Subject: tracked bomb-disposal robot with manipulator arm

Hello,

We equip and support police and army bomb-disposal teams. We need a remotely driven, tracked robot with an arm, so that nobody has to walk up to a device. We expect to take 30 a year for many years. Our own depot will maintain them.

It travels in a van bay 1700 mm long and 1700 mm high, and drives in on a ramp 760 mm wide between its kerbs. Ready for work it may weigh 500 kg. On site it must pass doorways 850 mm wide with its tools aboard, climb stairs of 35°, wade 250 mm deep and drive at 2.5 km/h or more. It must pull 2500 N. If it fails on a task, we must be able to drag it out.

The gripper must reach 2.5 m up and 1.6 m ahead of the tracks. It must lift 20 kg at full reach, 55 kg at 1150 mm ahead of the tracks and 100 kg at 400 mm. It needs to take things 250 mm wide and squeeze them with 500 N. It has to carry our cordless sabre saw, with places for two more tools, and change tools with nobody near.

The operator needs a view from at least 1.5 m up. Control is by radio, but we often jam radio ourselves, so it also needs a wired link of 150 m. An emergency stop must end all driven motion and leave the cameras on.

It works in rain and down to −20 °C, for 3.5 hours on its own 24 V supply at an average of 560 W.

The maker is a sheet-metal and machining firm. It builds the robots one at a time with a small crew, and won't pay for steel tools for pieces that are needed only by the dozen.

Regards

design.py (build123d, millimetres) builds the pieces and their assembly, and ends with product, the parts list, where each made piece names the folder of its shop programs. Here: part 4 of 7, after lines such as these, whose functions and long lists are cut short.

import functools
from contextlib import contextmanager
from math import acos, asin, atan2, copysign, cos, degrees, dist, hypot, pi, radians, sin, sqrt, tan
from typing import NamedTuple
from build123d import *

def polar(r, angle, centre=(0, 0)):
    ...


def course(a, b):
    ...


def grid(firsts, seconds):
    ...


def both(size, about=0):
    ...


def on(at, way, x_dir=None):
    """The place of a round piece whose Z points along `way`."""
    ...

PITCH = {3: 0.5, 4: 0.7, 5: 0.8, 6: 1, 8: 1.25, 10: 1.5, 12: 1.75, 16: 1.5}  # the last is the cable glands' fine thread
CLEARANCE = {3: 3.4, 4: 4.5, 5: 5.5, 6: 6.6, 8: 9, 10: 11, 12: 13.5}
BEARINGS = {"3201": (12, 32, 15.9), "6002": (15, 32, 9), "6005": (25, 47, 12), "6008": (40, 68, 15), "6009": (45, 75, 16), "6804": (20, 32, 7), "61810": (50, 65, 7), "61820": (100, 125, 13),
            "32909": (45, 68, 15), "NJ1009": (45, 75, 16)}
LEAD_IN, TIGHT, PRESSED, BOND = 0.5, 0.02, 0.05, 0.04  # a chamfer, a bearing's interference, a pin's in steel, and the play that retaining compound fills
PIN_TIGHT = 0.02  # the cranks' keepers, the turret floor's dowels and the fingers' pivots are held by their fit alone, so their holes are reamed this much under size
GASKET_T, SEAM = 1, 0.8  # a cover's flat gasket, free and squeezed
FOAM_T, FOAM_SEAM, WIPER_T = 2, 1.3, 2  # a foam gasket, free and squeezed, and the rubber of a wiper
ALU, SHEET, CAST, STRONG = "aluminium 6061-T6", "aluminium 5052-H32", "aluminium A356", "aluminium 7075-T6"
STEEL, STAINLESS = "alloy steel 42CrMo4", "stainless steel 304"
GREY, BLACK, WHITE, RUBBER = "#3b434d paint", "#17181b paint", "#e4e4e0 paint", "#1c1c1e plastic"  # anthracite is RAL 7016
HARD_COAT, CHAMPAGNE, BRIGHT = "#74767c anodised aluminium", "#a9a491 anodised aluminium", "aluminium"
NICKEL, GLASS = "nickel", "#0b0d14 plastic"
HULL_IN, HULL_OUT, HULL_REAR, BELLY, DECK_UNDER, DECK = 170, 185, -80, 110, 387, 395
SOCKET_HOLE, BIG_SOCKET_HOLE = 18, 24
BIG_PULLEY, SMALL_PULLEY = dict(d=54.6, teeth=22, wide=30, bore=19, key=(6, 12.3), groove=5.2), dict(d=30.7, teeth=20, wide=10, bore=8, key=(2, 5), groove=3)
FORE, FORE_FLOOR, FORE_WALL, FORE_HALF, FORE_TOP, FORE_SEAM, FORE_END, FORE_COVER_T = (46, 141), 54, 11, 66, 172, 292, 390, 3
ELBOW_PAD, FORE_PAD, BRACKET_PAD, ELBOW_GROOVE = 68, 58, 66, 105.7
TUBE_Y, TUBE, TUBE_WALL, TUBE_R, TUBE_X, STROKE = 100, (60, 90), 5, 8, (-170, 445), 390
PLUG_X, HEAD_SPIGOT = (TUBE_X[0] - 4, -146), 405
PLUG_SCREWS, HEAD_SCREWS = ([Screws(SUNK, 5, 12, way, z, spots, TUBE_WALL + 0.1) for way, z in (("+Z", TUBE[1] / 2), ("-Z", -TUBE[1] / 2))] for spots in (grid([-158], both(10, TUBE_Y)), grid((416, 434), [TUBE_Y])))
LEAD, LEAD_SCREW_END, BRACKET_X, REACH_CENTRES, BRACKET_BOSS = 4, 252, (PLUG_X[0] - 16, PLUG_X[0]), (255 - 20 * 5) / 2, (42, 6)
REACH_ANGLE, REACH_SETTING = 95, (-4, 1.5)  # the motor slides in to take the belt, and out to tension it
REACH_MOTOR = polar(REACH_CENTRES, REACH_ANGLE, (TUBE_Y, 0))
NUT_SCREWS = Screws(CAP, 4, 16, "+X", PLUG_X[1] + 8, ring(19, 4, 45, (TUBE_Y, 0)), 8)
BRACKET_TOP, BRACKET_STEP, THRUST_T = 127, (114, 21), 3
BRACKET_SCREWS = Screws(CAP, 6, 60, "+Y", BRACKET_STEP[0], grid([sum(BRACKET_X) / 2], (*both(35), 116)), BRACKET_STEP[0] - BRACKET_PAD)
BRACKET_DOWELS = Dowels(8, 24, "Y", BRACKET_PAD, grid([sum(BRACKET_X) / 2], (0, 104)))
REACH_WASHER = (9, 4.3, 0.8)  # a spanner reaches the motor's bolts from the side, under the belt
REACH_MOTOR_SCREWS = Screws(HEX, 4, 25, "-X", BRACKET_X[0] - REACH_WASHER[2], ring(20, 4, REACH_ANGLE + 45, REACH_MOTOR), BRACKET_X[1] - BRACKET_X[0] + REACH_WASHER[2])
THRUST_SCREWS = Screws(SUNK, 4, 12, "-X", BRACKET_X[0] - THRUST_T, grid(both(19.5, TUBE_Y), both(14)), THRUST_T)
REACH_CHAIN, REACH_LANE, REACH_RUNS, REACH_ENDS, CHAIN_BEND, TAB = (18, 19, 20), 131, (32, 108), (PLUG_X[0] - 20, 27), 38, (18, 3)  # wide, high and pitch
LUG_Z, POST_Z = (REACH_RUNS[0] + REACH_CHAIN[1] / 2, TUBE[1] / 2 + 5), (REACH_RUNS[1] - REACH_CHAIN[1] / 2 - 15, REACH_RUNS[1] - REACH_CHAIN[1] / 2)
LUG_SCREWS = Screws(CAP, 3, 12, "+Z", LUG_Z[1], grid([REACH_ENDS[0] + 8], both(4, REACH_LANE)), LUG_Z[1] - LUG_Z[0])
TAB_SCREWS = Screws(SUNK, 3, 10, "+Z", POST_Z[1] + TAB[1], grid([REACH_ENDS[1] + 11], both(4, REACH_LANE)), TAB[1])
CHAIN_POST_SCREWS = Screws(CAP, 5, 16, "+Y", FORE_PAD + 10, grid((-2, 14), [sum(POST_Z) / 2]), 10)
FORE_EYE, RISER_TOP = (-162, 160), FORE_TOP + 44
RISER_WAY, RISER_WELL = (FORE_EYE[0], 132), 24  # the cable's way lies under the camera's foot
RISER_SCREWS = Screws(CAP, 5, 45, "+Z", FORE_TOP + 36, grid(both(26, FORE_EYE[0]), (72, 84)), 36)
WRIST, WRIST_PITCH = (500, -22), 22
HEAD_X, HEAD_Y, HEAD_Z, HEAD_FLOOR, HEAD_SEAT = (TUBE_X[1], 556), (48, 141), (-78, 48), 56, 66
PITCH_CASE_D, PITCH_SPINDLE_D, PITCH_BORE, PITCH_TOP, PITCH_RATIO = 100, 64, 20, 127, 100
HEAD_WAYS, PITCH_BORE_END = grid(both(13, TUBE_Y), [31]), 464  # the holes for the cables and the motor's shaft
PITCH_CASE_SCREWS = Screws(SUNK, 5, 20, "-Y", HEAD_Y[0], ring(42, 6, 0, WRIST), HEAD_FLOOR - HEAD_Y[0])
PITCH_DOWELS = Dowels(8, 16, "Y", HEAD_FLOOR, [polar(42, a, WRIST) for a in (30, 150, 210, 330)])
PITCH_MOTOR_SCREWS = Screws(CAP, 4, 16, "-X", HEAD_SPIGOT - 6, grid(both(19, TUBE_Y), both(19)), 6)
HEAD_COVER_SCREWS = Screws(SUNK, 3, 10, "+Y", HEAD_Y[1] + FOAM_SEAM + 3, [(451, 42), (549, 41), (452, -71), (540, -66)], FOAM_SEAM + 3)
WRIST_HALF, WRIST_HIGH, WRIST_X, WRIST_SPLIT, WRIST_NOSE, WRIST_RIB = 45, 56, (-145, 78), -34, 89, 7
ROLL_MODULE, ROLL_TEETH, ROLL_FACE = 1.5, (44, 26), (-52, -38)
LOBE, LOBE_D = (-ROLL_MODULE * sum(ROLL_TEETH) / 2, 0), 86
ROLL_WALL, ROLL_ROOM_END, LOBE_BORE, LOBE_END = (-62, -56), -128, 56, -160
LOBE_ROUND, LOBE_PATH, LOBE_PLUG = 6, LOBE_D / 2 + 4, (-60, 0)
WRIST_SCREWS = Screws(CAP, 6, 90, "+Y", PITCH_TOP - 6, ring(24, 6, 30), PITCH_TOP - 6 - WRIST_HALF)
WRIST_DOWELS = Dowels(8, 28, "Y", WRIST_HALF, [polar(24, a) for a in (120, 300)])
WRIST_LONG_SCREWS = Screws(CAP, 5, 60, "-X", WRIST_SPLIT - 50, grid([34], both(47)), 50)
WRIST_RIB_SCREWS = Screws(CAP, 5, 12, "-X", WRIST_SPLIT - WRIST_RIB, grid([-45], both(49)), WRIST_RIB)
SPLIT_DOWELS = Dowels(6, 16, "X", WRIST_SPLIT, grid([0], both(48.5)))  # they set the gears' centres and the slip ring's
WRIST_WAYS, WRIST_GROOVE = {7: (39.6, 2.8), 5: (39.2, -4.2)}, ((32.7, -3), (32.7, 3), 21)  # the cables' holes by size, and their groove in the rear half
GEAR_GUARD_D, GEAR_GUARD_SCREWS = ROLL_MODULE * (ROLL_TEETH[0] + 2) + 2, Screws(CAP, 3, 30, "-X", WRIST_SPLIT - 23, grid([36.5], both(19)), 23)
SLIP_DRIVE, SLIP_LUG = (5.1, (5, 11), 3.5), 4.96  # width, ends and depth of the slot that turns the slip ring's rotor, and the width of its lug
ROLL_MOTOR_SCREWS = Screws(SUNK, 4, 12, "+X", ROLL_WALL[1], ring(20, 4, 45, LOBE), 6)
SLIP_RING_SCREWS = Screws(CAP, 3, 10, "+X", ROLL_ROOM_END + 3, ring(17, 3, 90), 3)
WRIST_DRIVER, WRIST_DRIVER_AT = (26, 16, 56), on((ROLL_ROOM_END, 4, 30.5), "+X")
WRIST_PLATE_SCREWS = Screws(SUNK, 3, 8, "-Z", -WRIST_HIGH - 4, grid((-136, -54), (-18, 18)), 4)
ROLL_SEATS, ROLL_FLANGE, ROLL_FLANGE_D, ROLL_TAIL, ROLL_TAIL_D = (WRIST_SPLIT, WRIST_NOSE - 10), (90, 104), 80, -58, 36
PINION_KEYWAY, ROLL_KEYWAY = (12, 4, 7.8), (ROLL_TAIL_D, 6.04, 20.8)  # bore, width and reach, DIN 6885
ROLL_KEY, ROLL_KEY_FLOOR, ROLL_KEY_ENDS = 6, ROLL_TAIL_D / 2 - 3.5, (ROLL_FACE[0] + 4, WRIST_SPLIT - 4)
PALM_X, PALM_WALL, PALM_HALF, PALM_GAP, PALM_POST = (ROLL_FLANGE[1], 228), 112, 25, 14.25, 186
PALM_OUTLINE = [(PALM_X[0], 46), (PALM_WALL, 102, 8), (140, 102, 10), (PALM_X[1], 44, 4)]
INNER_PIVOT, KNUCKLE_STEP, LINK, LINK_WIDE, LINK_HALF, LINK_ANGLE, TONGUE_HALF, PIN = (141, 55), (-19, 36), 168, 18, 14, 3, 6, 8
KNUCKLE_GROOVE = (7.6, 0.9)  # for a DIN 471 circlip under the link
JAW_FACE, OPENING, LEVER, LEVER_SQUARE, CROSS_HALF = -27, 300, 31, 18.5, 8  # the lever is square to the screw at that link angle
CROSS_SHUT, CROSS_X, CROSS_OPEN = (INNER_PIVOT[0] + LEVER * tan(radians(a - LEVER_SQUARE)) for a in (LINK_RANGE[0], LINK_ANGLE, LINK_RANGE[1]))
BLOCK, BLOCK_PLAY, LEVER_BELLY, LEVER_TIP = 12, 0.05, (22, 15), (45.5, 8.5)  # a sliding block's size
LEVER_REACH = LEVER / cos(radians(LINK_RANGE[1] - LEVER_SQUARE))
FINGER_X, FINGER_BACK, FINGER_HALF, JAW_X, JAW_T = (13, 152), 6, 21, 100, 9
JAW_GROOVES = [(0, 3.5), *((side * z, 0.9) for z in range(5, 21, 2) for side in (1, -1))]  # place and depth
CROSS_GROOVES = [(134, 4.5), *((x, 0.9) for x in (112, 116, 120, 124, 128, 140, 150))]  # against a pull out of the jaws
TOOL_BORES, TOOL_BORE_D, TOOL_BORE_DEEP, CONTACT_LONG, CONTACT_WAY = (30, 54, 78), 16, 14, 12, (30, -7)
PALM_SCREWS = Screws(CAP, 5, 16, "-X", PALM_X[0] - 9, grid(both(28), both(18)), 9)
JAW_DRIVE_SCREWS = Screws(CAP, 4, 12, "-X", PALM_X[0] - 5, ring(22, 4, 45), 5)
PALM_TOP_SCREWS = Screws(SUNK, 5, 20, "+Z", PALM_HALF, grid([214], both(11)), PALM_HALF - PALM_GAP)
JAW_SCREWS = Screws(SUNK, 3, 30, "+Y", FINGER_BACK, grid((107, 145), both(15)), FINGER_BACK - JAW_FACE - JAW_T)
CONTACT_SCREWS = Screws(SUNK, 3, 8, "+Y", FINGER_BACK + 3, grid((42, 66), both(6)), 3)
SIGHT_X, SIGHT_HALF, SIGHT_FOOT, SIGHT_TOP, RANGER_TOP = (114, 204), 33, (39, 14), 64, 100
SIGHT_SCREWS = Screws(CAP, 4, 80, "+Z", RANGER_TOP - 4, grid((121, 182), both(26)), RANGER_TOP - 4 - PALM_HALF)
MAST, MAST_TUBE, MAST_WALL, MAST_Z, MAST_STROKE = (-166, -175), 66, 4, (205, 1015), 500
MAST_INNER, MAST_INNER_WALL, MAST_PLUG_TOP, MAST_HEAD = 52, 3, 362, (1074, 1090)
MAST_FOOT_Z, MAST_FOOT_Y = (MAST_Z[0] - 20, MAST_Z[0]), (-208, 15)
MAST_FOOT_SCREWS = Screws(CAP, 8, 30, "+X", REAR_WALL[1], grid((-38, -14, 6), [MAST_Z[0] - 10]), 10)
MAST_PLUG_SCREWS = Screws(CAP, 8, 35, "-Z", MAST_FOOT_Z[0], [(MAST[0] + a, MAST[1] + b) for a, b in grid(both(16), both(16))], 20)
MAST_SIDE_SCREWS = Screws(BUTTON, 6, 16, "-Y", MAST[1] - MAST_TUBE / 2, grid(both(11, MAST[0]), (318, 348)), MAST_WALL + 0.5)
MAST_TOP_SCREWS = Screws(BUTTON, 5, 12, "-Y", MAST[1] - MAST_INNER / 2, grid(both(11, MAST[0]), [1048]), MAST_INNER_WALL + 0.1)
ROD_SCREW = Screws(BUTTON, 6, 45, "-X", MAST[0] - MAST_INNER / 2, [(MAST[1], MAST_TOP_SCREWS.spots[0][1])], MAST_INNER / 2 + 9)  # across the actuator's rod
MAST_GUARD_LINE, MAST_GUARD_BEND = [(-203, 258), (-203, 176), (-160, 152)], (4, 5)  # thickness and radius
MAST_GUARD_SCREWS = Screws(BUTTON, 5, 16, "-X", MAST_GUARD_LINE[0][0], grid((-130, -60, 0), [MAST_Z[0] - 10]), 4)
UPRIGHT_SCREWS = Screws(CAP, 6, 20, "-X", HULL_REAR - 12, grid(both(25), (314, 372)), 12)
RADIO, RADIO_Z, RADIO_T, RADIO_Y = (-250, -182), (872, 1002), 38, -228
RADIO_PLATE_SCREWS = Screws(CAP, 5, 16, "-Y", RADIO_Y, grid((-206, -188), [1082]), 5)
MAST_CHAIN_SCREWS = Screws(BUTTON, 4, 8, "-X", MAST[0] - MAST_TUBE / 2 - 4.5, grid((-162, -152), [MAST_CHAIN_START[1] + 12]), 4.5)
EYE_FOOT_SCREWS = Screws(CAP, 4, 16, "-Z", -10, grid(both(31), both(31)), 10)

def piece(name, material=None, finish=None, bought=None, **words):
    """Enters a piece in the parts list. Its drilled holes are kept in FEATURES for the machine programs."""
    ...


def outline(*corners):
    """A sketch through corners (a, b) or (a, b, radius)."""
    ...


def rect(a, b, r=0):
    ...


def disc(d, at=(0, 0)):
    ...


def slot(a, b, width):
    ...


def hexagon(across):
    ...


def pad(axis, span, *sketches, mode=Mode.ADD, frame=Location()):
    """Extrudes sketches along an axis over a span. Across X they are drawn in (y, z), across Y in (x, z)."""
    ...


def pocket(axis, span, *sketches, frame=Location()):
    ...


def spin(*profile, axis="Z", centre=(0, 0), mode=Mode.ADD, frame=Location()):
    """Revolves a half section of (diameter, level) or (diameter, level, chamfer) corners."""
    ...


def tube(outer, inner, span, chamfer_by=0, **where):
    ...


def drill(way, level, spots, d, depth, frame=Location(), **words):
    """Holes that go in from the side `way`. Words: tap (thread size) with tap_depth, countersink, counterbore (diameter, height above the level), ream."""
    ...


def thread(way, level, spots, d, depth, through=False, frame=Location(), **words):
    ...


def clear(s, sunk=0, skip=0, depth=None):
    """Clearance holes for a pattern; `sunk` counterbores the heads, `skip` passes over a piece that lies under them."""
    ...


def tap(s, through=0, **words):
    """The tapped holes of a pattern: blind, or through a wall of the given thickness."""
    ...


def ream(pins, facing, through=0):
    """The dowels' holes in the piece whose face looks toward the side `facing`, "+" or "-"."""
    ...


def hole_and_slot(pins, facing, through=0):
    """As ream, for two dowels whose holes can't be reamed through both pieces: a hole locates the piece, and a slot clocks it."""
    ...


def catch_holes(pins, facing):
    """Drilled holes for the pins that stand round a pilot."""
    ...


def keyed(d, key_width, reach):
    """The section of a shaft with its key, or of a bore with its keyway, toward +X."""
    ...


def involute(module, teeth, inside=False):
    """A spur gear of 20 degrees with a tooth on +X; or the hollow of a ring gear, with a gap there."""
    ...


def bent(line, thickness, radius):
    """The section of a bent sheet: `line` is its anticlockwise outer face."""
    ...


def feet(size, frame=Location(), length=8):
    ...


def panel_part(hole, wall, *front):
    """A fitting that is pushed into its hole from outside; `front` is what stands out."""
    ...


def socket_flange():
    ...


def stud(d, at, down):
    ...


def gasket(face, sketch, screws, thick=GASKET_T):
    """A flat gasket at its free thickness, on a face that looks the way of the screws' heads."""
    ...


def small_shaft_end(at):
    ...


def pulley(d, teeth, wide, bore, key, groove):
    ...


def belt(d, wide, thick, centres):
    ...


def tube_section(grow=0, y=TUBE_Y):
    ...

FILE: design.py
@piece("Sliding tube", "aluminium 6063-T6", BRIGHT)
def make_sliding_tube():
    with BuildPart() as part:
        pad("X", TUBE_X, tube_section() - tube_section(-TUBE_WALL))
        for screws in (*PLUG_SCREWS, *HEAD_SCREWS):
            clear(screws)
    return part.part


def setting_slot(at, width):
    """The way of a point of the reach motor as its belt is set."""
    return slot(*(polar(by, REACH_ANGLE, at) for by in REACH_SETTING), width)


@piece("Tube plug", ALU, BRIGHT)
def make_tube_plug():
    """Carries the lead screw's nut and the cable chain's end."""
    (near, far), high, lane = both(TUBE[0] / 2, TUBE_Y), LUG_Z[1], both(REACH_CHAIN[0] / 2, REACH_LANE)
    with BuildPart() as part:
        pad("X", (PLUG_X[0], TUBE_X[0]), outline((near, -high, 4), (far, -high, 4), (far, LUG_Z[0]), (lane[1], LUG_Z[0]), (lane[1], high), (near, high, 4)))
        pad("X", (REACH_ENDS[0], PLUG_X[0]), rect(lane, LUG_Z))
        pad("X", (TUBE_X[0], PLUG_X[1]), tube_section(-TUBE_WALL - 0.1))
        pocket("X", PLUG_X, disc(28, (TUBE_Y, 0)), rect((BRACKET_STEP[0] + 1, 150), (BRACKET_STEP[1] + 1, LUG_Z[0]), 6.5))
        pocket("X", PLUG_X, setting_slot(REACH_MOTOR, 53))  # room for the motor to slide
        pocket("X", (PLUG_X[0], PLUG_X[0] + BRACKET_BOSS[1] + 0.5), disc(BRACKET_BOSS[0] + 1, (TUBE_Y, 0)))
        clear(LUG_SCREWS)
        for screws in (NUT_SCREWS, *PLUG_SCREWS):
            tap(screws)
    return part.part


def cable_chain(pins, wide, high, axis="Y"):
    """Draws the links of a cable chain between its pins: lapped side plates, and a bar on each face."""
    links = list(zip(pins, pins[1:]))
    for odd in (0, 1):
        plates = [slot(a, b, high - odd) for a, b in links[odd::2]]
        for side in (1, -1):
            pad(axis, (side * (wide / 2 - 2 - 1.5 * odd), side * (wide / 2 - 1.5 * odd)), *plates)
    bars = [Pos(*a) * Rot(0, 0, course(a, b)) * rect(both(dist(a, b) / 6, dist(a, b) / 2), (side * (high / 2 - 2), side * (high / 2 - 0.7))) for a, b in links for side in (1, -1)]
    pad(axis, both(wide / 2 - 1.7), *bars)


def chain_pins(start, heading, pitch, *runs):
    """The pins of a chain; each run is a number of links, and the angle by which each of them turns."""
    pins = [start]
    for links, turn in runs:
        for _ in range(links):
            pins.append(polar(pitch, heading + turn / 2, pins[-1]))
            heading += turn
    return pins


REACH_CABLE_CHAIN = "cable chain 10 x 15 inside, bend radius 38, 17 links of 20, with end tabs"


def reach_chain_pins():
    (moving, fixed), top = REACH_ENDS, REACH_RUNS[1]
    return [(fixed + (moving - fixed) * k / 11, top) for k in range(11)] + [polar(CHAIN_BEND, 90 + 30 * k, (moving, top - CHAIN_BEND)) for k in range(7)]


@piece("Reach chain", bought=REACH_CABLE_CHAIN, finish=RUBBER, grams=55)
def make_reach_chain():
    wide, high, _ = REACH_CHAIN
    with BuildPart() as part:
        cable_chain(reach_chain_pins()[:-1], wide, high)
        pad("Z", (POST_Z[1], TAB_SCREWS.level), rect((REACH_ENDS[1] - 4, REACH_ENDS[1] + TAB[0]), both(wide / 2 - 0.5)))
        clear(TAB_SCREWS._replace(frame=Pos(0, -REACH_LANE, 0)))
    return part.part


@piece("Reach chain end", bought=REACH_CABLE_CHAIN, finish=RUBBER, grams=5)
def make_reach_chain_end():
    (wide, high, _), (a, b) = REACH_CHAIN, reach_chain_pins()[-2:]
    with BuildPart() as part:
        for side in (1, -1):
            pad("Y", (side * (wide / 2 - 2), side * wide / 2), slot(polar(high / 2 + 0.5, course(b, a), b), b, high) - disc(high + 0.4, a) - rect((-300, 0), (LUG_Z[0], 100)))
        pad("Z", (LUG_Z[0] - TAB[1], LUG_Z[0]), rect((b[0], b[0] + TAB[0]), both(wide / 2 - 0.5)))
        tap(LUG_SCREWS._replace(frame=Pos(0, -REACH_LANE, 0)), TAB[1])
    return part.part


@piece("Chain post", SHEET, BRIGHT)
def make_chain_post():
    """Holds the fixed end of the telescope's cable chain."""
    back, front, top = REACH_ENDS[1], REACH_ENDS[1] + TAB[0], REACH_LANE + REACH_CHAIN[0] / 2
    with BuildPart() as part:
        pad("Z", POST_Z, outline((-10, FORE_PAD), (front, FORE_PAD), (front, top, 2), (back, top, 2), (back, CHAIN_POST_SCREWS.level, 4), (-10, CHAIN_POST_SCREWS.level)))
        clear(CHAIN_POST_SCREWS)
        tap(TAB_SCREWS)
    return part.part


LEAD_SCREW = "trapezoidal lead screw Tr 16 x 4 with machined end and bronze flange nut"
LEAD_AXIS = dict(axis="X", centre=(TUBE_Y, 0))
LEAD_PULLEY_X = BRACKET_X[0] - 5
LOCK_THREAD = {"d": 12, "pitch": 1, "from": [BRACKET_X[0], TUBE_Y, 0], "to": [BRACKET_X[0] - 4, TUBE_Y, 0]}


@piece("Lead screw", bought=LEAD_SCREW, finish="steel", grams=600, threads=[{**LOCK_THREAD, "male": True, "to": [LEAD_PULLEY_X, TUBE_Y, 0]}])
def make_lead_screw():
    seat = BRACKET_X[0] + BEARINGS["3201"][2]
    with BuildPart() as part:
        spin((0, LEAD_PULLEY_X), (12, LEAD_PULLEY_X), (12, seat), (16, seat), (16, LEAD_SCREW_END, 1.5), (0, LEAD_SCREW_END), **LEAD_AXIS)
        small_shaft_end((TUBE_Y, 0))
    return part.part


@piece("Lead nut", bought=LEAD_SCREW, finish="bronze", grams=190)
def make_lead_nut():
    back, face = PLUG_X[0] + BRACKET_BOSS[1] + 1, PLUG_X[1]
    with BuildPart() as part:
        spin((16.1, back), (27.95, back, LEAD_IN), (27.95, face), (48, face), (48, face + 8), (16.1, face + 8), **LEAD_AXIS)
        clear(NUT_SCREWS)
    return part.part


@piece("Screw bracket", ALU, BRIGHT)
def make_screw_bracket():
    """Takes the lead screw's thrust both ways, in an angular contact bearing, and carries its motor."""
    (back, front), seat, (y, z), nose = BRACKET_X, BEARINGS["3201"][1], BRACKET_STEP, BRACKET_X[1] + BRACKET_BOSS[1]
    with BuildPart() as part:
        pad("X", BRACKET_X, outline((BRACKET_PAD, -46, 3), (y, -46, 3), (y, -z, 6.5), (BRACKET_TOP, -z, 3), (BRACKET_TOP, z, 3), (y, z, 6.5), (y, 126, 3), (BRACKET_PAD, 126, 3)))
        pad("X", (front, nose), disc(BRACKET_BOSS[0], (TUBE_Y, 0)))
        pocket("X", BRACKET_X, disc(seat - TIGHT, (TUBE_Y, 0)))
        pocket("X", (back, nose), disc(27, (TUBE_Y, 0)), setting_slot(REACH_MOTOR, 26.1), *(setting_slot(at, CLEARANCE[REACH_MOTOR_SCREWS.d]) for at in REACH_MOTOR_SCREWS.spots))
        clear(BRACKET_SCREWS)
        hole_and_slot(BRACKET_DOWELS, "-")
        tap(THRUST_SCREWS)
    return part.part


@piece("Thrust plate", STAINLESS, "stainless steel")
def make_thrust_plate():
    """Holds the lead screw's bearing in when the telescope pushes."""
    with BuildPart() as part:
        pad("X", (THRUST_SCREWS.level, BRACKET_X[0]), rect(both(25, TUBE_Y), both(21), 3) - disc(27, (TUBE_Y, 0)))
        clear(THRUST_SCREWS)
    return part.part


REACH_DRIVE = "gear motor 24 V 120 W, 15:1 planetary gearbox, 4.5 N m, 6.5 N m peak, with slip clutch, brake and encoder"


@piece("Reach motor", bought=REACH_DRIVE, finish="#2c2f34 paint", grams=1250)
def make_reach_motor():
    face = BRACKET_X[1]
    with BuildPart() as part:
        spin((16.1, face - 3), (25.95, face - 3), (25.95, face), (52, face), (52, face + 50), (46, face + 50), (46, face + 116), (34, face + 116), (34, face + 130, 1), (0, face + 130), (0, face + 14), (16.1, face + 14), axis="X", centre=REACH_MOTOR)
        tap(REACH_MOTOR_SCREWS)
    return part.part


@piece("Reach motor shaft", bought=REACH_DRIVE, finish="steel", grams=60)
def make_reach_motor_shaft():
    with BuildPart() as part:
        tube(16, 0, (LEAD_PULLEY_X, BRACKET_X[1] + 13.9), axis="X", centre=REACH_MOTOR)
        small_shaft_end(REACH_MOTOR)
    return part.part


@piece("Reach washer", bought="ISO7089 M4", finish="stainless steel")
def make_reach_washer():
    with BuildPart() as part:
        tube(*REACH_WASHER[:2], (0, REACH_WASHER[2]))
    return part.part


@piece("Reach pulley", bought="toothed pulley 5MGT, 20 teeth, 10 wide, bore 8 with keyway", finish=BRIGHT, grams=28)
def make_reach_pulley():
    return pulley(**SMALL_PULLEY)


@piece("Reach belt", bought="toothed belt GT3 255-5MGT-9", finish=RUBBER, material="rubber CR", grams=10)
def make_reach_belt():
    return belt(SMALL_PULLEY["d"], SMALL_PULLEY["wide"], 1.8, REACH_CENTRES)


@piece("Lock nut", bought="bearing lock nut KM1, M12 x 1", finish="steel", grams=7, threads=[{**LOCK_THREAD, "male": False}])
def make_lock_nut():
    """Carries the load that hangs on the telescope."""
    face, back = LOCK_THREAD["from"][0], LOCK_THREAD["to"][0]
    with BuildPart() as part:
        spin((12, back), (22, back), (22, face - 1.4), (17, face), (12, face), **LEAD_AXIS)
        pocket("X", (back, face), *(Pos(TUBE_Y, 0) * Rot(0, 0, turn) * rect((9, 12), both(1.5)) for turn in range(0, 360, 90)))
    return part.part


@piece("Status lamp", bought="two-colour LED indicator 24 V 20 mA, 8 mm hole", finish="#1f9d55 plastic", grams=8)
def make_status_lamp():
    return panel_part(8, 14, (14, 0), (14, 2), (9, 5), (0, 6))


@piece("Angled plug", bought="sealed angled plug, shell 12, with its socket", finish="#55583f paint", grams=70)
def make_angled_plug():
    with BuildPart() as part:
        spin((0, -16), (SOCKET_HOLE, -16, LEAD_IN), (SOCKET_HOLE, 0), (19, 0), (19, 7), (26, 7), (26, 22), (20, 22), (20, 46, 4), (0, 46))
        socket_flange()
        spin((0, 0), (17, 0), (17, -16), (21, -16), (21, -28), (11, -36), (0, -36), axis="X", centre=(0, 34))
    return part.part


@piece("Small angled plug", bought="sealed angled plug M12, with its socket for an 8 hole", finish=NICKEL, grams=25)
def make_small_angled_plug():
    with BuildPart() as part:
        spin((0, -10), (8, -10, LEAD_IN), (8, 0), (16, 0), (16, 2), (11, 2), (11, 5), (15, 5), (15, 12), (13, 12), (13, 26, 2), (0, 26))
        spin((0, 0), (11, 0), (11, -10), (14, -10), (14, -20), (7, -26), (0, -26), axis="X", centre=(0, 18))
    return part.part


@piece("Blanking plug", bought="blanking plug with O-ring, for an 18 hole", finish=NICKEL, grams=20)
def make_blanking_plug():
    with BuildPart() as part:
        add(panel_part(SOCKET_HOLE, 8, (26, 0), (26, 4, 1), (0, 4)))
        pocket("Z", (0, 4), hexagon(8))
    return part.part

@piece("Camera riser", ALU, BLACK)
def make_camera_riser():
    x, y = FORE_EYE
    with BuildPart() as part:
        pad("Z", (FORE_TOP, FORE_TOP + 5), rect(both(48, x), (FORE[0] + 10, FORE[1]), 3))
        pad("Z", (FORE_TOP + 5, RISER_TOP), rect(both(39, x), (FORE[0] + 14, y + 36), 3))
        pocket("Z", (RISER_TOP - RISER_WELL, RISER_TOP), slot(RISER_WAY, FORE_EYE, 10.5))
        drill("+Z", RISER_TOP - RISER_WELL, [RISER_WAY], 9, RISER_TOP - RISER_WELL - FORE_TOP)
        clear(RISER_SCREWS, sunk=RISER_TOP - RISER_SCREWS.level)
        clear(EYE_FOOT_SCREWS._replace(frame=Pos(x, y, RISER_TOP)), sunk=RISER_TOP - FORE_TOP - EYE_FOOT_SCREWS.grip)
    return part.part


# ======== Wrist ========
@piece("Wrist head", ALU, "#24262b paint")
def make_wrist_head():
    with BuildPart() as part:
        pad("Y", HEAD_Y, head_outline())
        pad("X", (HEAD_SPIGOT, HEAD_X[0]), tube_section(-TUBE_WALL - 0.1))
        pocket("Y", (HEAD_SEAT, HEAD_Y[1]), head_room())
        pocket("Y", (HEAD_FLOOR, HEAD_SEAT), disc(PITCH_CASE_D, WRIST))
        pocket("Y", HEAD_Y, disc(PITCH_SPINDLE_D + 1, WRIST))
        pocket("X", (HEAD_SPIGOT, HEAD_SPIGOT + 5), disc(28, (TUBE_Y, 0)))
        pocket("X", (HEAD_SPIGOT, PITCH_BORE_END), disc(26.5, (TUBE_Y, 0)))
        drill("-X", HEAD_SPIGOT, HEAD_WAYS, 11, 66)
        clear(PITCH_CASE_SCREWS)
        ream(PITCH_DOWELS, "+", HEAD_FLOOR - HEAD_Y[0])
        for screws in (PITCH_MOTOR_SCREWS, HEAD_COVER_SCREWS, *HEAD_SCREWS):
            tap(screws)
    return part.part


def head_outline():
    (back, front), (low, high) = HEAD_X, HEAD_Z
    return outline((back, low, 3), (front, low, 30), (front, high, 3), (back, high))


def head_room():
    return disc(PITCH_CASE_D + 2, WRIST) + rect((454, 536), (-12, 42), 12)


@piece("Head gasket", "foam", RUBBER)
def make_head_gasket():
    """Closed-cell EPDM, soft enough for the cover's four screws."""
    return gasket(HEAD_Y[1], head_outline() - head_room(), HEAD_COVER_SCREWS, FOAM_T)


@piece("Head cover", SHEET, "#24262b paint")
def make_head_cover():
    with BuildPart() as part:
        pad("Y", (HEAD_Y[1] + FOAM_SEAM, HEAD_COVER_SCREWS.level), head_outline())
        clear(HEAD_COVER_SCREWS)
    return part.part


PITCH_REDUCER = "hollow planetary reducer with hypoid input, 100:1, 100 x 71, 240 N m at 1 rpm, 400 N m peak, with crossed roller bearing and absolute output encoder"
PITCH_INPUT = (456, 470.5)


@piece("Pitch reducer", bought=PITCH_REDUCER, finish="steel", grams=1900)
def make_pitch_reducer():
    with BuildPart() as part:
        tube(PITCH_CASE_D - 0.04, PITCH_SPINDLE_D + 0.1, (HEAD_FLOOR, PITCH_TOP), axis="Y", centre=WRIST)
        tube(16.1, 0, (PITCH_INPUT[0] - 8, WRIST[0] - 16), mode=Mode.SUBTRACT, **LEAD_AXIS)
        tap(PITCH_CASE_SCREWS)
        catch_holes(PITCH_DOWELS, "-")
    return part.part


@piece("Pitch reducer output", bought=PITCH_REDUCER, finish="steel", grams=1100)
def make_pitch_reducer_output():
    with BuildPart() as part:
        spin((PITCH_BORE, WRIST_HALF), (PITCH_SPINDLE_D, WRIST_HALF), (PITCH_SPINDLE_D, PITCH_TOP), (PITCH_BORE, PITCH_TOP, 6), axis="Y")
        clear(WRIST_SCREWS, sunk=PITCH_TOP - WRIST_SCREWS.level)
        ream(WRIST_DOWELS, "-")
    return part.part


@piece("Pitch reducer input", bought=PITCH_REDUCER, finish="steel", grams=16)
def make_pitch_reducer_input():
    with BuildPart() as part:
        tube(16, 0, PITCH_INPUT, **LEAD_AXIS)
        pocket("X", (PITCH_INPUT[0], PITCH_INPUT[1] - 2), rect(both(4, TUBE_Y), both(4)))
    return part.part


PITCH_DRIVE = "gear motor 24 V 70 W, 25:1 planetary gearbox, 4.5 N m, with slip clutch, brake and encoder"


@piece("Pitch motor", bought=PITCH_DRIVE, finish="#2c2f34 paint", grams=850)
def make_pitch_motor():
    face = HEAD_SPIGOT
    with BuildPart() as part:
        pad("X", (face - 6, face), rect(both(23.5, TUBE_Y), both(23.5), 4))
        spin((0, face - 130), (32, face - 130, 1), (32, face - 112), (42, face - 112), (42, face), (27.95, face), (27.95, face + 3), (0, face + 3), **LEAD_AXIS)
        tube(14.1, 0, (face - 14, face + 3), mode=Mode.SUBTRACT, **LEAD_AXIS)
        clear(PITCH_MOTOR_SCREWS)
    return part.part


@piece("Pitch motor shaft", bought=PITCH_DRIVE, finish="steel", grams=140)
def make_pitch_motor_shaft():
    face = HEAD_SPIGOT
    with BuildPart() as part:
        spin((0, face - 13.9), (14, face - 13.9), (14, face + 6), (25, face + 6), (25, face + 38), (14, face + 38), (14, PITCH_INPUT[0]), (0, PITCH_INPUT[0]), **LEAD_AXIS)
        pad("X", (PITCH_INPUT[0], PITCH_INPUT[1] - 3), rect(both(3.98, TUBE_Y), both(3.98)))
    return part.part


def wrist_section(rib=False):
    """A rounded block with the roll motor's round lobe on its right; the rib fills the waist between them."""
    w, h, r = WRIST_HALF, WRIST_HIGH, LOBE_D / 2
    waist = [(-27, h, 3), (-36, r, 10.5)] if not rib else [(-50, h, 5), (*polar(r, 118, LOBE), 0)]
    half = [(w, h, 5), *waist]
    block = outline(*half, *([] if rib else [(LOBE[0], r), (LOBE[0], -r)]), *((y, -z, k) for y, z, k in half[::-1]))
    return block + disc(LOBE_D, LOBE)


def round_lobe(face):
    """Rounds the front edge of the lobe's outer half; the rounding runs out as its cutter leaves it."""
    r, pilot = LOBE_ROUND, LOBE_PATH - LOBE_D / 2
    cutter = rect((-pilot - r, 0), (face - r, face)) - disc(2 * r, (-pilot - r, face - r))
    frame = on((0, *LOBE), "+X", (0, 0, 1))
    revolve(frame * (Plane.XZ * (Pos(LOBE_PATH, 0) * cutter)), Axis(frame), 180, mode=Mode.SUBTRACT)
    for end in (frame * Pos(x, 0, 0) for x in both(LOBE_PATH)):
        revolve(end * Rot(0, 0, 90) * (Plane.XZ * cutter), Axis(end), mode=Mode.SUBTRACT)


@piece("Wrist front", ALU, CHAMPAGNE)
def make_wrist_front():
    split, (bore, seat, wide) = WRIST_SPLIT, BEARINGS["61810"]
    with BuildPart() as part:
        pad("X", (split, WRIST_X[1]), wrist_section())
        round_lobe(WRIST_X[1])
        pad("X", (split, split + WRIST_RIB), wrist_section(True))
        pad("X", (WRIST_X[1], WRIST_NOSE - 2), outline((42, 49.5, 42), (-86, 28.5, 28), (-86, -28.5, 28), (42, -49.5, 42)))
        pad("X", (WRIST_NOSE - 2, WRIST_NOSE), disc(ROLL_FLANGE_D - 2))
        pocket("X", (split, WRIST_NOSE), disc(bore + 9))
        pocket("X", (split, split + wide), disc(seat - TIGHT))
        pocket("X", (ROLL_SEATS[1], WRIST_NOSE), disc(seat - TIGHT))
        pocket("X", (split, split + BEARINGS["6804"][2]), disc(BEARINGS["6804"][1] - TIGHT, LOBE))  # the pinion's outer bearing
        pocket("X", (split, WRIST_X[1] - 18), disc(28, LOBE))  # lightening
        thread("+Y", WRIST_HALF, WRIST_SCREWS.spots, WRIST_SCREWS.d, 20)
        hole_and_slot(WRIST_DOWELS, "+")
        tap(WRIST_LONG_SCREWS)
        tap(WRIST_RIB_SCREWS, WRIST_RIB)
        drill("+Y", WRIST_HALF, [(0, 0)], PITCH_BORE, WRIST_HALF - bore / 2)
        for d, at in WRIST_WAYS.items():
            drill("-X", split, [at], d, -split)
        ream(SPLIT_DOWELS, "-")
        tap(GEAR_GUARD_SCREWS)
        drill("+X", WRIST_NOSE - 2, [LOBE_PLUG], SOCKET_HOLE, 10)
    return part.part


def wrist_rooms():
    """The rear half's hollows, each with the place of its floor."""
    return [(ROLL_ROOM_END, rect((-33, 41), both(41), 16)), (ROLL_WALL[1], disc(76) + slot((0, 0), LOBE, 58)), (ROLL_WALL[1] - 20, slot(*WRIST_GROOVE))]


@piece("Wrist gasket", "rubber EPDM", RUBBER)
def make_wrist_gasket():
    holes = [sketch for _, sketch in wrist_rooms()] + [disc(SPLIT_DOWELS.d + 0.5, at) for at in SPLIT_DOWELS.spots]
    return gasket(WRIST_SPLIT, wrist_section(True) - holes, WRIST_RIB_SCREWS._replace(spots=WRIST_RIB_SCREWS.spots + WRIST_LONG_SCREWS.spots))


@piece("Gear guard", "PA12", RUBBER)
def make_gear_guard():
    """A trough that leads the wrist's cables past the roll gear, with a wall between them and its teeth."""
    with BuildPart() as part:
        pad("X", (GEAR_GUARD_SCREWS.level, WRIST_SPLIT), rect((29, 40.5), both(23.5), 1) - disc(GEAR_GUARD_D) - rect((GEAR_GUARD_D / 2 + 1, 50), both(7.5), 3))
        clear(GEAR_GUARD_SCREWS)
    return part.part


@piece("Wrist rear", ALU, CHAMPAGNE)
def make_wrist_rear():
    face = WRIST_SPLIT - SEAM
    with BuildPart() as part:
        pad("X", (WRIST_X[0], face), wrist_section())
        pad("X", (WRIST_SPLIT - WRIST_RIB, face), wrist_section(True))
        for floor, sketch in wrist_rooms():
            pocket("X", (floor, face), sketch)
        pocket("X", (WRIST_X[0], ROLL_WALL[0]), disc(LOBE_BORE, LOBE))
        pocket("X", ROLL_WALL, disc(26, LOBE))
        clear(WRIST_LONG_SCREWS, sunk=WRIST_LONG_SCREWS.level - WRIST_X[0])
        clear(WRIST_RIB_SCREWS)
        hole_and_slot(SPLIT_DOWELS._replace(level=face), "+")
        clear(ROLL_MOTOR_SCREWS)
        tap(SLIP_RING_SCREWS)
        tap(feet(WRIST_DRIVER, WRIST_DRIVER_AT))
        tap(WRIST_PLATE_SCREWS)
    return part.part


@piece("Lobe cap", ALU, CHAMPAGNE)
def make_lobe_cap():
    face = WRIST_X[0] - LOBE_END
    with BuildPart() as part:
        spin((0, face), (LOBE_D - 26, face), (LOBE_D - 8, face - 4), (LOBE_D - 1, face - 10), (LOBE_D - 1, 0), (LOBE_BORE - 3 * BOND, 0), (LOBE_BORE - 3 * BOND, -8, LEAD_IN), (53, -8), (53, face - 3), (0, face - 3))
    return part.part


@piece("Wrist skid", SHEET, "#34343a paint")
def make_wrist_skid():
    with BuildPart() as part:
        pad("Z", (WRIST_PLATE_SCREWS.level, -WRIST_HIGH), rect((WRIST_X[0], WRIST_SPLIT - 10), (-30, 30), 4))
        clear(WRIST_PLATE_SCREWS)
    return part.part


ROLL_DRIVE = "gear motor 24 V 50 W, 378:1 planetary gearbox, 30 N m, with slip clutch, brake and encoder"
ROLL_PINION = on((0, *LOBE), "+X", (0, -1, 0))


@piece("Roll motor", bought=ROLL_DRIVE, finish="#2c2f34 paint", grams=950)
def make_roll_motor():
    face = ROLL_WALL[0]
    with BuildPart() as part:
        spin((0, face - 93), (46, face - 93, 1), (46, face - 56), (52, face - 56), (52, face), (25.95, face), (25.95, face + 3), (16.1, face + 3), (16.1, face - 14), (0, face - 14), axis="X", centre=LOBE)
        tap(ROLL_MOTOR_SCREWS)
    return part.part


@piece("Roll motor shaft", bought=ROLL_DRIVE, finish="steel", grams=50)
def make_roll_motor_shaft():
    with BuildPart() as part:
        tube(16, 0, (ROLL_WALL[0] - 13.9, ROLL_FACE[0]))
        pad("Z", ROLL_FACE, keyed(PINION_KEYWAY[0] - BOND, PINION_KEYWAY[1] - 0.04, 7.5))
    return part.part


@piece("Roll pinion", STEEL, "blackened steel")
def make_roll_pinion():
    """Its journal slides into a bearing of the front half, which takes three fifths of the teeth's force and all its leverage off the motor."""
    journal, end = BEARINGS["6804"][0] - 0.02, WRIST_SPLIT + BEARINGS["6804"][2]
    with BuildPart() as part:
        pad("Z", ROLL_FACE, involute(ROLL_MODULE, ROLL_TEETH[1]))
        spin((0, ROLL_FACE[1]), (journal + 3, ROLL_FACE[1]), (journal + 3, WRIST_SPLIT), (journal, WRIST_SPLIT), (journal, end, LEAD_IN), (0, end))
        pocket("Z", (ROLL_FACE[0], end), keyed(*PINION_KEYWAY))
    return part.part


@piece("Roll gear", STEEL, "blackened steel")
def make_roll_gear():
    with BuildPart() as part:
        pad("Z", ROLL_FACE, involute(ROLL_MODULE, ROLL_TEETH[0]))
        tube(54, 0, (ROLL_FACE[1], WRIST_SPLIT))
        pocket("Z", (ROLL_FACE[0], WRIST_SPLIT), keyed(*ROLL_KEYWAY))
    return part.part


ROLL_AXIS = on((0, 0, 0), "+X")


@piece("Roll shaft", STRONG, CHAMPAGNE)
def make_roll_shaft():
    """Hollow: the jaws' motor lies inside."""
    (a, b), (bore, _, wide), clip = ROLL_FLANGE, BEARINGS["61810"], ROLL_FACE[0]
    with BuildPart() as part:
        spin((0, ROLL_TAIL), (ROLL_TAIL_D - 0.02, ROLL_TAIL, LEAD_IN), (ROLL_TAIL_D - 0.02, clip - 1.85), (34, clip - 1.85), (34, clip), (ROLL_TAIL_D - 0.02, clip), (ROLL_TAIL_D - 0.02, WRIST_SPLIT + 0.2), (bore, WRIST_SPLIT + 0.2, LEAD_IN),
             (bore, ROLL_SEATS[1] + wide), (54, ROLL_SEATS[1] + wide), (54, a), (ROLL_FLANGE_D, a, 1), (ROLL_FLANGE_D, b), (53, b, LEAD_IN), (53, b - 10), (42, b - 10), (42, -22), (0, -22))
        pocket("X", (ROLL_KEY_FLOOR, ROLL_TAIL_D), slot(*grid([0], ROLL_KEY_ENDS), ROLL_KEY - TIGHT))
        pocket("Z", (ROLL_TAIL, ROLL_TAIL + SLIP_DRIVE[2]), slot(*grid([-x for x in SLIP_DRIVE[1]], [0]), SLIP_DRIVE[0]))
        clear(PALM_SCREWS._replace(frame=ROLL_AXIS.inverse()), sunk=PALM_SCREWS.level - a)
        drill("-Z", ROLL_TAIL, [(0, 0)], 14, 36, ream=True)
    return part.part


@piece("Roll key", bought="parallel key DIN 6885 A 6 x 6 x 16", finish="steel", grams=4)
def make_roll_key():
    with BuildPart() as part:
        pad("X", (ROLL_KEY_FLOOR, ROLL_KEY_FLOOR + ROLL_KEY), slot(*grid([0], ROLL_KEY_ENDS), ROLL_KEY))
    return part.part


@piece("Roll circlip", bought="circlip DIN 471 36 x 1.75", finish="blackened steel", material="spring steel", grams=5, flexible=True)
def make_roll_circlip():
    with BuildPart() as part:
        pad("Z", (ROLL_FACE[0] - 1.75, ROLL_FACE[0]), disc(43) - disc(34) - rect((-30, 0), both(3)))
    return part.part


SLIP_RING = "capsule slip ring, 2 ways of 10 A and 16 of 2 A, with a drive lug, a plug and an absolute encoder on its rotor"


@piece("Slip ring", bought=SLIP_RING, finish=RUBBER, grams=45)
def make_slip_ring():
    with BuildPart() as part:
        spin((0, ROLL_ROOM_END), (42, ROLL_ROOM_END), (42, ROLL_ROOM_END + 3), (24, ROLL_ROOM_END + 3), (24, -72), (12.1, -72), (12.1, -100), (0, -100), axis="X")
        clear(SLIP_RING_SCREWS)
    return part.part


@piece("Slip ring rotor", bought=SLIP_RING, finish="brass", grams=15)
def make_slip_ring_rotor():
    """It floats in the roll shaft's bore, and only its lug is driven, so that the rear half draws straight off."""
    _, (start, reach), deep = SLIP_DRIVE
    with BuildPart() as part:
        spin((0, -99.9), (12, -99.9), (12, -70), (13, -70), (13, ROLL_TAIL + 10, 1), (6, ROLL_TAIL + 10), (6, -70), (0, -70), axis="X")
        pad("X", both(deep - 0.5, ROLL_TAIL), rect((-reach, -start), both(SLIP_LUG / 2)))
    return part.part


# ======== Gripper ========
JAW_DRIVE = "spindle gear motor 24 V 120 W, 111:1 planetary gearbox, 11 N m, M12 spindle, 10 kN, with thrust bearings and encoder"
PIVOTS = [(INNER_PIVOT[0] + k * KNUCKLE_STEP[0], side * (INNER_PIVOT[1] + k * KNUCKLE_STEP[1])) for side in (1, -1) for k in (0, 1)]
CROSS_PIN = INNER_PIVOT[1] - LEVER


@piece("Jaw motor", bought=JAW_DRIVE, finish="#2c2f34 paint", grams=620)
def make_jaw_motor():
    face = PALM_X[0]
    with BuildPart() as part:
        spin((0, -12), (35, -12, 1), (35, face - 5), (52.9, face - 5), (52.9, face), (12.1, face), (12.1, face - 24), (0, face - 24), axis="X")
        clear(JAW_DRIVE_SCREWS)
        drill("-X", face - 5, [(0, 21.5)], 5, 5)
    return part.part


@piece("Jaw spindle", bought=JAW_DRIVE, finish="steel", grams=70, threads=[{"male": True, "d": 12, "pitch": PITCH[12], "from": [PALM_WALL, 0, 0], "to": [CROSS_OPEN + CROSS_HALF - 1, 0, 0]}])
def make_jaw_spindle():
    with BuildPart() as part:
        spin((0, PALM_X[0] - 23.9), (12, PALM_X[0] - 23.9), (12, CROSS_OPEN + CROSS_HALF - 1, 1), (0, CROSS_OPEN + CROSS_HALF - 1), axis="X")
    return part.part


def palm_outline():
    return outline(*PALM_OUTLINE, *((x, -y, *r) for x, y, *r in PALM_OUTLINE[::-1]))


@piece("Palm", STRONG, CHAMPAGNE)
def make_palm():
    """Floor, rear wall and front post of the gripper's body."""
    nose = CROSS_OPEN + CROSS_HALF
    with BuildPart() as part:
        pad("Z", (-PALM_HALF, -PALM_GAP), palm_outline())
        pad("Z", (-PALM_GAP, PALM_HALF), rect((PALM_X[0], PALM_WALL), both(PALM_OUTLINE[0][1])))
        post = [(nose, 7, 1), (PALM_POST, 7, 6.5), (PALM_POST, 18, 2), (PALM_X[1], 18)]
        pad("Z", (-PALM_GAP, PALM_GAP), outline(*post, *((x, -y, *r) for x, y, *r in post[::-1])))
        drill("-Z", -PALM_HALF, PIVOTS, PIN - PIN_TIGHT, PALM_HALF - PALM_GAP, ream=True)
        for screws in (PALM_TOP_SCREWS, PALM_SCREWS, JAW_DRIVE_SCREWS):
            tap(screws)
        drill("-X", PALM_X[0], [(0, 0)], 13, PALM_WALL - PALM_X[0])
        drill("-X", PALM_X[0], [(0, 21.5)], 5, PALM_WALL - PALM_X[0])
        drill("+X", PALM_X[1], [(0, -2)], 14, 6)
    return part.part


@piece("Palm top", STRONG, CHAMPAGNE)
def make_palm_top():
    with BuildPart() as part:
        pad("Z", (PALM_GAP, PALM_HALF), palm_outline() - rect((PALM_X[0] - 9, PALM_WALL + 0.1), both(PALM_OUTLINE[0][1] + 60)))
        pocket("Z", (PALM_GAP, PALM_HALF), slot((PALM_WALL - 9, 0), (130, 0), 11))  # the cables' way
        drill("+Z", PALM_HALF, PIVOTS, PIN - PIN_TIGHT, PALM_HALF - PALM_GAP, ream=True)
        clear(PALM_TOP_SCREWS)
        tap(SIGHT_SCREWS, PALM_HALF - PALM_GAP)
    return part.part


@piece("Crosshead", "phosphor bronze", "bronze")
def make_crosshead():
    """The spindle's nut."""
    with BuildPart() as part:
        pad("X", both(CROSS_HALF), rect(both(CROSS_PIN + 8), both(LINK_HALF + 0.15)) - [rect((side * 7.5, side * 50), both(TONGUE_HALF + 0.2), 2.6) for side in (1, -1)])
        thread("+X", CROSS_HALF, [(0, 0)], 12, 2 * CROSS_HALF, True)
        drill("+Z", LINK_HALF + 0.15, grid([0], both(CROSS_PIN)), PIN, 2 * LINK_HALF + 0.3, ream=True)
    return part.part


@piece("Sliding block", "phosphor bronze", "bronze")
def make_sliding_block():
    """Turns on a pin of the crosshead and slides, greased, in an inner link's slot: at 600 N of grip its flank bears 31 MPa, its bore 39.."""
    with BuildPart() as part:
        pad("Z", both(TONGUE_HALF), rect(both(BLOCK / 2), both((BLOCK - BLOCK_PLAY) / 2), 1))
        drill("+Z", TONGUE_HALF, [(0, 0)], PIN + 0.05, 2 * TONGUE_HALF, ream=True)
    return part.part


def finger_link(lever):
    half, turn = LINK_WIDE / 2, -90 - LEVER_SQUARE
    at = lambda along, aside: polar(aside, turn + 90, polar(along, turn))
    with BuildPart() as part:
        if lever:
            (belly, wide), (tip, narrow) = LEVER_BELLY, LEVER_TIP
            a, b = at(tip, narrow), at(belly, wide)
            crotch = a[0] + (b[0] - a[0]) * (-half - a[1]) / (b[1] - a[1])
            pad("Z", both(TONGUE_HALF), outline((0, 0), polar(half - 0.02, turn - 105), (*at(belly, -wide), 12), (*at(tip, -narrow), 5), (*a, 5), (crotch, -half, 6.5), (crotch + 10, -half), (crotch + 10, 0)))
        pad("Z", both(LINK_HALF), slot((0, 0), (LINK, 0), LINK_WIDE))
        pocket("Y", both(half), rect((LINK - 27, LINK + 20), both(TONGUE_HALF + 0.2), 3.2))
        if lever:
            pocket("Z", both(TONGUE_HALF), Rot(0, 0, turn) * rect((LEVER - BLOCK / 2 - 1.8, LEVER_REACH + BLOCK / 2 + 1.8), both(BLOCK / 2), 2.6))
        drill("+Z", LINK_HALF, [(0, 0)], PIN + 0.05, 2 * LINK_HALF, ream=True)
        drill("+Z", LINK_HALF, [(LINK, 0)], PIN, 2 * LINK_HALF, ream=True)
    return part.part


@piece("Inner link", STRONG, CHAMPAGNE)
def make_inner_link():
    return finger_link(True)


@piece("Outer link", STRONG, CHAMPAGNE)
def make_outer_link():
    return finger_link(False)


@piece("Knuckle pin", bought="hardened pin with a flat head and a circlip groove, 8 m6 x 31", finish="stainless steel", grams=15)
def make_knuckle_pin():
    shank, (root, wide), under = PIN + 0.01, KNUCKLE_GROOVE, -LINK_HALF - 0.05
    with BuildPart() as part:
        spin((0, -LINK_HALF - 3), (shank, -LINK_HALF - 3, LEAD_IN), (shank, LINK_HALF), (13, LINK_HALF), (13, LINK_HALF + 3, 1), (0, LINK_HALF + 3))
        tube(shank + 1, root, (under - wide, under), mode=Mode.SUBTRACT)
    return part.part


@piece("Knuckle circlip", bought="circlip DIN 471 8 x 0.8", finish="stainless steel", material="spring steel", grams=0.2, flexible=True)
def make_knuckle_circlip():
    with BuildPart() as part:
        pad("Z", both(0.4, -LINK_HALF - 0.5), disc(KNUCKLE_GROOVE[0] + 3) - disc(KNUCKLE_GROOVE[0]) - rect((0, PIN), both(1)))
    return part.part


@piece("Finger", STRONG, CHAMPAGNE)
def make_finger():
    """About its inner pin, with Y outward. The bores take a tool's plug and peg; the first holds the contacts."""
    root, tip = FINGER_X
    with BuildPart() as part:
        pad("Z", both(FINGER_HALF), outline((root, JAW_FACE, 1), (JAW_X, JAW_FACE), (JAW_X, JAW_FACE + JAW_T), (tip, JAW_FACE + JAW_T), (tip, FINGER_BACK, 3), (root, FINGER_BACK)))
        pad("Z", both(TONGUE_HALF), slot((0, 0), KNUCKLE_STEP, LINK_WIDE) + outline((0, -LINK_WIDE / 2), (root + 6, -LINK_WIDE / 2), (root + 6, FINGER_BACK), (root, FINGER_BACK, 4.5), polar(LINK_WIDE / 2 - 0.02, 35, KNUCKLE_STEP), (0, 0)))
        drill("+Z", TONGUE_HALF, [(0, 0), KNUCKLE_STEP], PIN + 0.05, 2 * TONGUE_HALF, ream=True)
        drill("-Y", JAW_FACE, grid(TOOL_BORES[:1], [0]), TOOL_BORE_D, TOOL_BORE_DEEP + CONTACT_LONG, ream=True)
        drill("-Y", JAW_FACE, grid(TOOL_BORES[1:], [0]), TOOL_BORE_D, TOOL_BORE_DEEP, ream=True)
        drill("+Z", FINGER_HALF, [CONTACT_WAY], 4, FINGER_HALF - TOOL_BORE_D / 2 + 2)
        clear(JAW_SCREWS)
        tap(CONTACT_SCREWS)
    return part.part


@piece("Finger contacts", bought="potted contact insert 16 x 12, six flat pads, with its lead", finish="brass", grams=8)
def make_finger_contacts():
    with BuildPart() as part:
        tube(TOOL_BORE_D - 2 * BOND, 0, (JAW_FACE + TOOL_BORE_DEEP, JAW_FACE + TOOL_BORE_DEEP + CONTACT_LONG), LEAD_IN, axis="Y", centre=(TOOL_BORES[0], 0))
    return part.part


@piece("Jaw", "steel C45", "zinc steel")
def make_jaw():
    """Exchangeable and serrated both ways, with two vees for round things."""
    with BuildPart() as part:
        pad("Y", (JAW_FACE, JAW_FACE + JAW_T), rect((JAW_X + 0.2, FINGER_X[1]), both(FINGER_HALF)))
        pocket("X", (JAW_X, FINGER_X[1]), *(outline((JAW_FACE, z - deep), (JAW_FACE + deep, z), (JAW_FACE, z + deep)) for z, deep in JAW_GROOVES))
        pocket("Z", both(FINGER_HALF), *(outline((x - deep, JAW_FACE), (x + deep, JAW_FACE), (x, JAW_FACE + deep)) for x, deep in CROSS_GROOVES))
        tap(JAW_SCREWS, JAW_T)
    return part.part


@piece("Contact cover", SHEET, BLACK)
def make_contact_cover():
    with BuildPart() as part:
        pad("Y", (FINGER_BACK, CONTACT_SCREWS.level), rect((22, 86), both(14), 5))
        clear(CONTACT_SCREWS)
    return part.part


@piece("Sight housing", ALU, "#8d8a84 anodised aluminium")
def make_sight_housing():
    with BuildPart() as part:
        pad("Z", (PALM_HALF, SIGHT_TOP), rect(SIGHT_X, both(SIGHT_HALF), 7))
        pad("Z", (PALM_HALF, PALM_HALF + SIGHT_FOOT[1]), rect(SIGHT_X, both(SIGHT_FOOT[0]), 7))
        pocket("Z", (PALM_HALF, SIGHT_TOP), rect((SIGHT_X[0] + 5, SIGHT_X[1] - 8), both(19), 6.5))
        clear(SIGHT_SCREWS, skip=SIGHT_SCREWS.level - SIGHT_TOP)
        drill("+X", SIGHT_X[1], [(0, (PALM_HALF + SIGHT_TOP) / 2 + 1)], SOCKET_HOLE, 8, ream=True)
    return part.part


@piece("Gripper lamp", bought="gripper camera 12 V 3 W, 140 degree lens, in an LED surround", finish=WHITE, grams=60)
def make_gripper_lamp():
    with BuildPart() as part:
        pad("Z", (0, 11), rect(both(25), both(19), 6))
        pocket("Z", (9.5, 11), rect(both(22), both(16), 4) - disc(29))
        pad("Z", (9.5, 10.5), *(disc(3.5, at) for at in grid(both(18.5), (-11, -4, 4, 11))))
        tube(SOCKET_HOLE, 0, (-16, 0))
    return part.part


@piece("Gripper lens", bought="gripper camera 12 V 3 W, 140 degree lens, in an LED surround", finish=GLASS, grams=10)
def make_gripper_lens():
    with BuildPart() as part:
        spin((0, 11), (28, 11), (28, 16, 1), (20, 16), (18, 14), (0, 15))
    return part.part


@piece("Rangefinder", bought="laser rangefinder 12 V 1 W in a sealed case", finish="#67636a paint", grams=210)
def make_rangefinder():
    with BuildPart() as part:
        pad("Z", (SIGHT_TOP, RANGER_TOP), rect((SIGHT_X[0], SIGHT_X[1] - 8), both(SIGHT_HALF), 6))
        pocket("X", (SIGHT_X[1] - 11, SIGHT_X[1]), rect(both(20), (SIGHT_TOP + 7, RANGER_TOP - 6), 2))
        pocket("Z", (RANGER_TOP - 2, RANGER_TOP), rect((160, 190), both(17), 2))
        clear(SIGHT_SCREWS, sunk=4, depth=SIGHT_SCREWS.level - SIGHT_TOP)
    return part.part


# ======== Mast ========
def mast_section(size, r=0):
    return rect(both(size / 2, MAST[0]), both(size / 2, MAST[1]), r)

@piece("Mast foot", SHEET, BLACK)
def make_mast_foot():
    with BuildPart() as part:
        pad("Z", MAST_FOOT_Z, rect((MAST[0] - MAST_TUBE / 2, HULL_REAR), MAST_FOOT_Y, 2))
        clear(MAST_PLUG_SCREWS)
        tap(MAST_FOOT_SCREWS)
        tap(MAST_GUARD_SCREWS)
    return part.part


@piece("Mast guard", SHEET, BLACK)
def make_mast_guard():
    with BuildPart() as part:
        pad("Y", (MAST_FOOT_Y[0] - 10, MAST_FOOT_Y[1]), bent(MAST_GUARD_LINE, *MAST_GUARD_BEND))
        clear(MAST_GUARD_SCREWS)
    return part.part


@piece("Tow plate", "structural steel S355", BLACK)
def make_tow_plate():
    with BuildPart() as part:
        pad("X", (UPRIGHT_SCREWS.level, HULL_REAR), rect(both(41), (MAST_Z[0] + 1, DECK - 2), 3))
        clear(UPRIGHT_SCREWS)
    return part.part


@piece("Tow eye", "structural steel S355", BLACK)
def make_tow_eye():
    """Stands amid the tow plate's screws, and takes a shackle with a 16 mm pin."""
    face, z = UPRIGHT_SCREWS.level, 343
    with BuildPart() as part:
        pad("Y", both(7.5), outline((face - 48, z - 20, 20), (face, z - 20), (face, z + 20), (face - 48, z + 20, 20)) - disc(18, (face - 28, z)))
    return part.part


@piece("Mast plug", ALU, BRIGHT)
def make_mast_plug():
    """Stands on the foot, inside the tube, and carries the actuator."""
    with BuildPart() as part:
        pad("Z", (MAST_Z[0], MAST_PLUG_TOP), mast_section(MAST_TUBE - 2 * MAST_WALL - 1))
        tap(MAST_PLUG_SCREWS)
        tap(MAST_SIDE_SCREWS)
        thread("+Z", MAST_PLUG_TOP, [MAST], 10, 18)
    return part.part


@piece("Mast tube", "aluminium 6063-T6", BLACK)
def make_mast_tube():
    with BuildPart() as part:
        pad("Z", MAST_Z, mast_section(MAST_TUBE, 5) - mast_section(MAST_TUBE - 2 * MAST_WALL, 1))
        clear(MAST_SIDE_SCREWS)
        tap(MAST_CHAIN_SCREWS, MAST_WALL)
        drill("+Y", MAST[1] + MAST_TUBE / 2, [(MAST[0], MAST_PLUG_TOP + 10)], 8, MAST_WALL)
    return part.part


@piece("Grommet", bought="rubber grommet for an 8 hole in a 4 wall", finish=RUBBER, material="rubber EPDM")
def make_grommet():
    with BuildPart() as part:
        spin((4, -MAST_WALL), (8, -MAST_WALL), (8, 0), (12, 0), (12, 2, 0.8), (4, 2))
    return part.part


@piece("Mast inner tube", "aluminium 6063-T6", "#17181b anodised aluminium")
def make_mast_inner_tube():
    with BuildPart() as part:
        pad("Z", (MAST_PLUG_TOP + 18, MAST_HEAD[0]), mast_section(MAST_INNER, 4) - mast_section(MAST_INNER - 2 * MAST_INNER_WALL, 1))
        clear(MAST_TOP_SCREWS)
        clear(ROD_SCREW, depth=MAST_INNER_WALL)
    return part.part


def mast_sleeve(span, outer, inner):
    with BuildPart() as part:
        pad("Z", span, mast_section(outer, 2) - mast_section(inner, 4))
    return part.part


@piece("Mast liner", "PA12", RUBBER)
def make_mast_liner():
    """Bonded into the tube's mouth."""
    return mast_sleeve((MAST_Z[1] - 55, MAST_Z[1]), MAST_TUBE - 2 * MAST_WALL - 0.2, MAST_INNER + 0.7)


@piece("Mast slider", "PA12", RUBBER)
def make_mast_slider():
    """Bonded round the inner tube's foot."""
    return mast_sleeve((MAST_PLUG_TOP + 18, MAST_Z[1] - 55 - MAST_STROKE), MAST_TUBE - 2 * MAST_WALL - 0.7, MAST_INNER + 0.2)


MAST_DRIVE = "in-line linear actuator 24 V 30 W, 400 N, 500 stroke, self-locking, with end switches and a swivelling rod end"
MAST_SPIGOT, MAST_ROD_TOP = MAST_HEAD[0] - 40, MAST_HEAD[0] - 14


@piece("Mast actuator", bought=MAST_DRIVE, finish=BRIGHT, grams=1300, threads=stud(10, (*MAST, MAST_PLUG_TOP), 15))
def make_mast_actuator():
    z = MAST_PLUG_TOP
    with BuildPart() as part:
        spin((0, z - 15), (10, z - 15, LEAD_IN), (10, z), (42, z), (42, z + 18), (38, z + 18), (38, MAST_SPIGOT - 14, 1), (20.1, MAST_SPIGOT - 14), (20.1, z + 110), (0, z + 110), centre=MAST)
    return part.part


@piece("Mast actuator rod", bought=MAST_DRIVE, finish="stainless steel", grams=500)
def make_mast_actuator_rod():
    with BuildPart() as part:
        spin((0, MAST_PLUG_TOP + 110), (20, MAST_PLUG_TOP + 110), (20, MAST_ROD_TOP, 1.5), (0, MAST_ROD_TOP), centre=MAST)
        drill("-X", MAST[0] - 10, ROD_SCREW.spots, ROD_SCREW.d + 0.1, 20)
    return part.part


@piece("Mast head", ALU, BLACK)
def make_mast_head():
    with BuildPart() as part:
        pad("Z", MAST_HEAD, rect((-215, -128), (RADIO_Y + 5, -137), 2))
        pad("Z", (MAST_SPIGOT, MAST_HEAD[0]), mast_section(MAST_INNER - 2 * MAST_INNER_WALL - 0.2, 3))
        drill("-Z", MAST_SPIGOT, [MAST], 20.5, MAST_ROD_TOP - MAST_SPIGOT + 1)
        clear(ROD_SCREW, skip=MAST_INNER_WALL + 0.1, depth=16)
        tap(ROD_SCREW, 14)
        tap(MAST_TOP_SCREWS)
        tap(RADIO_PLATE_SCREWS)
        clear(EYE_FOOT_SCREWS._replace(frame=Pos(*MAST, MAST_HEAD[1])), sunk=MAST_HEAD[1] - MAST_HEAD[0] - EYE_FOOT_SCREWS.grip)
    return part.part
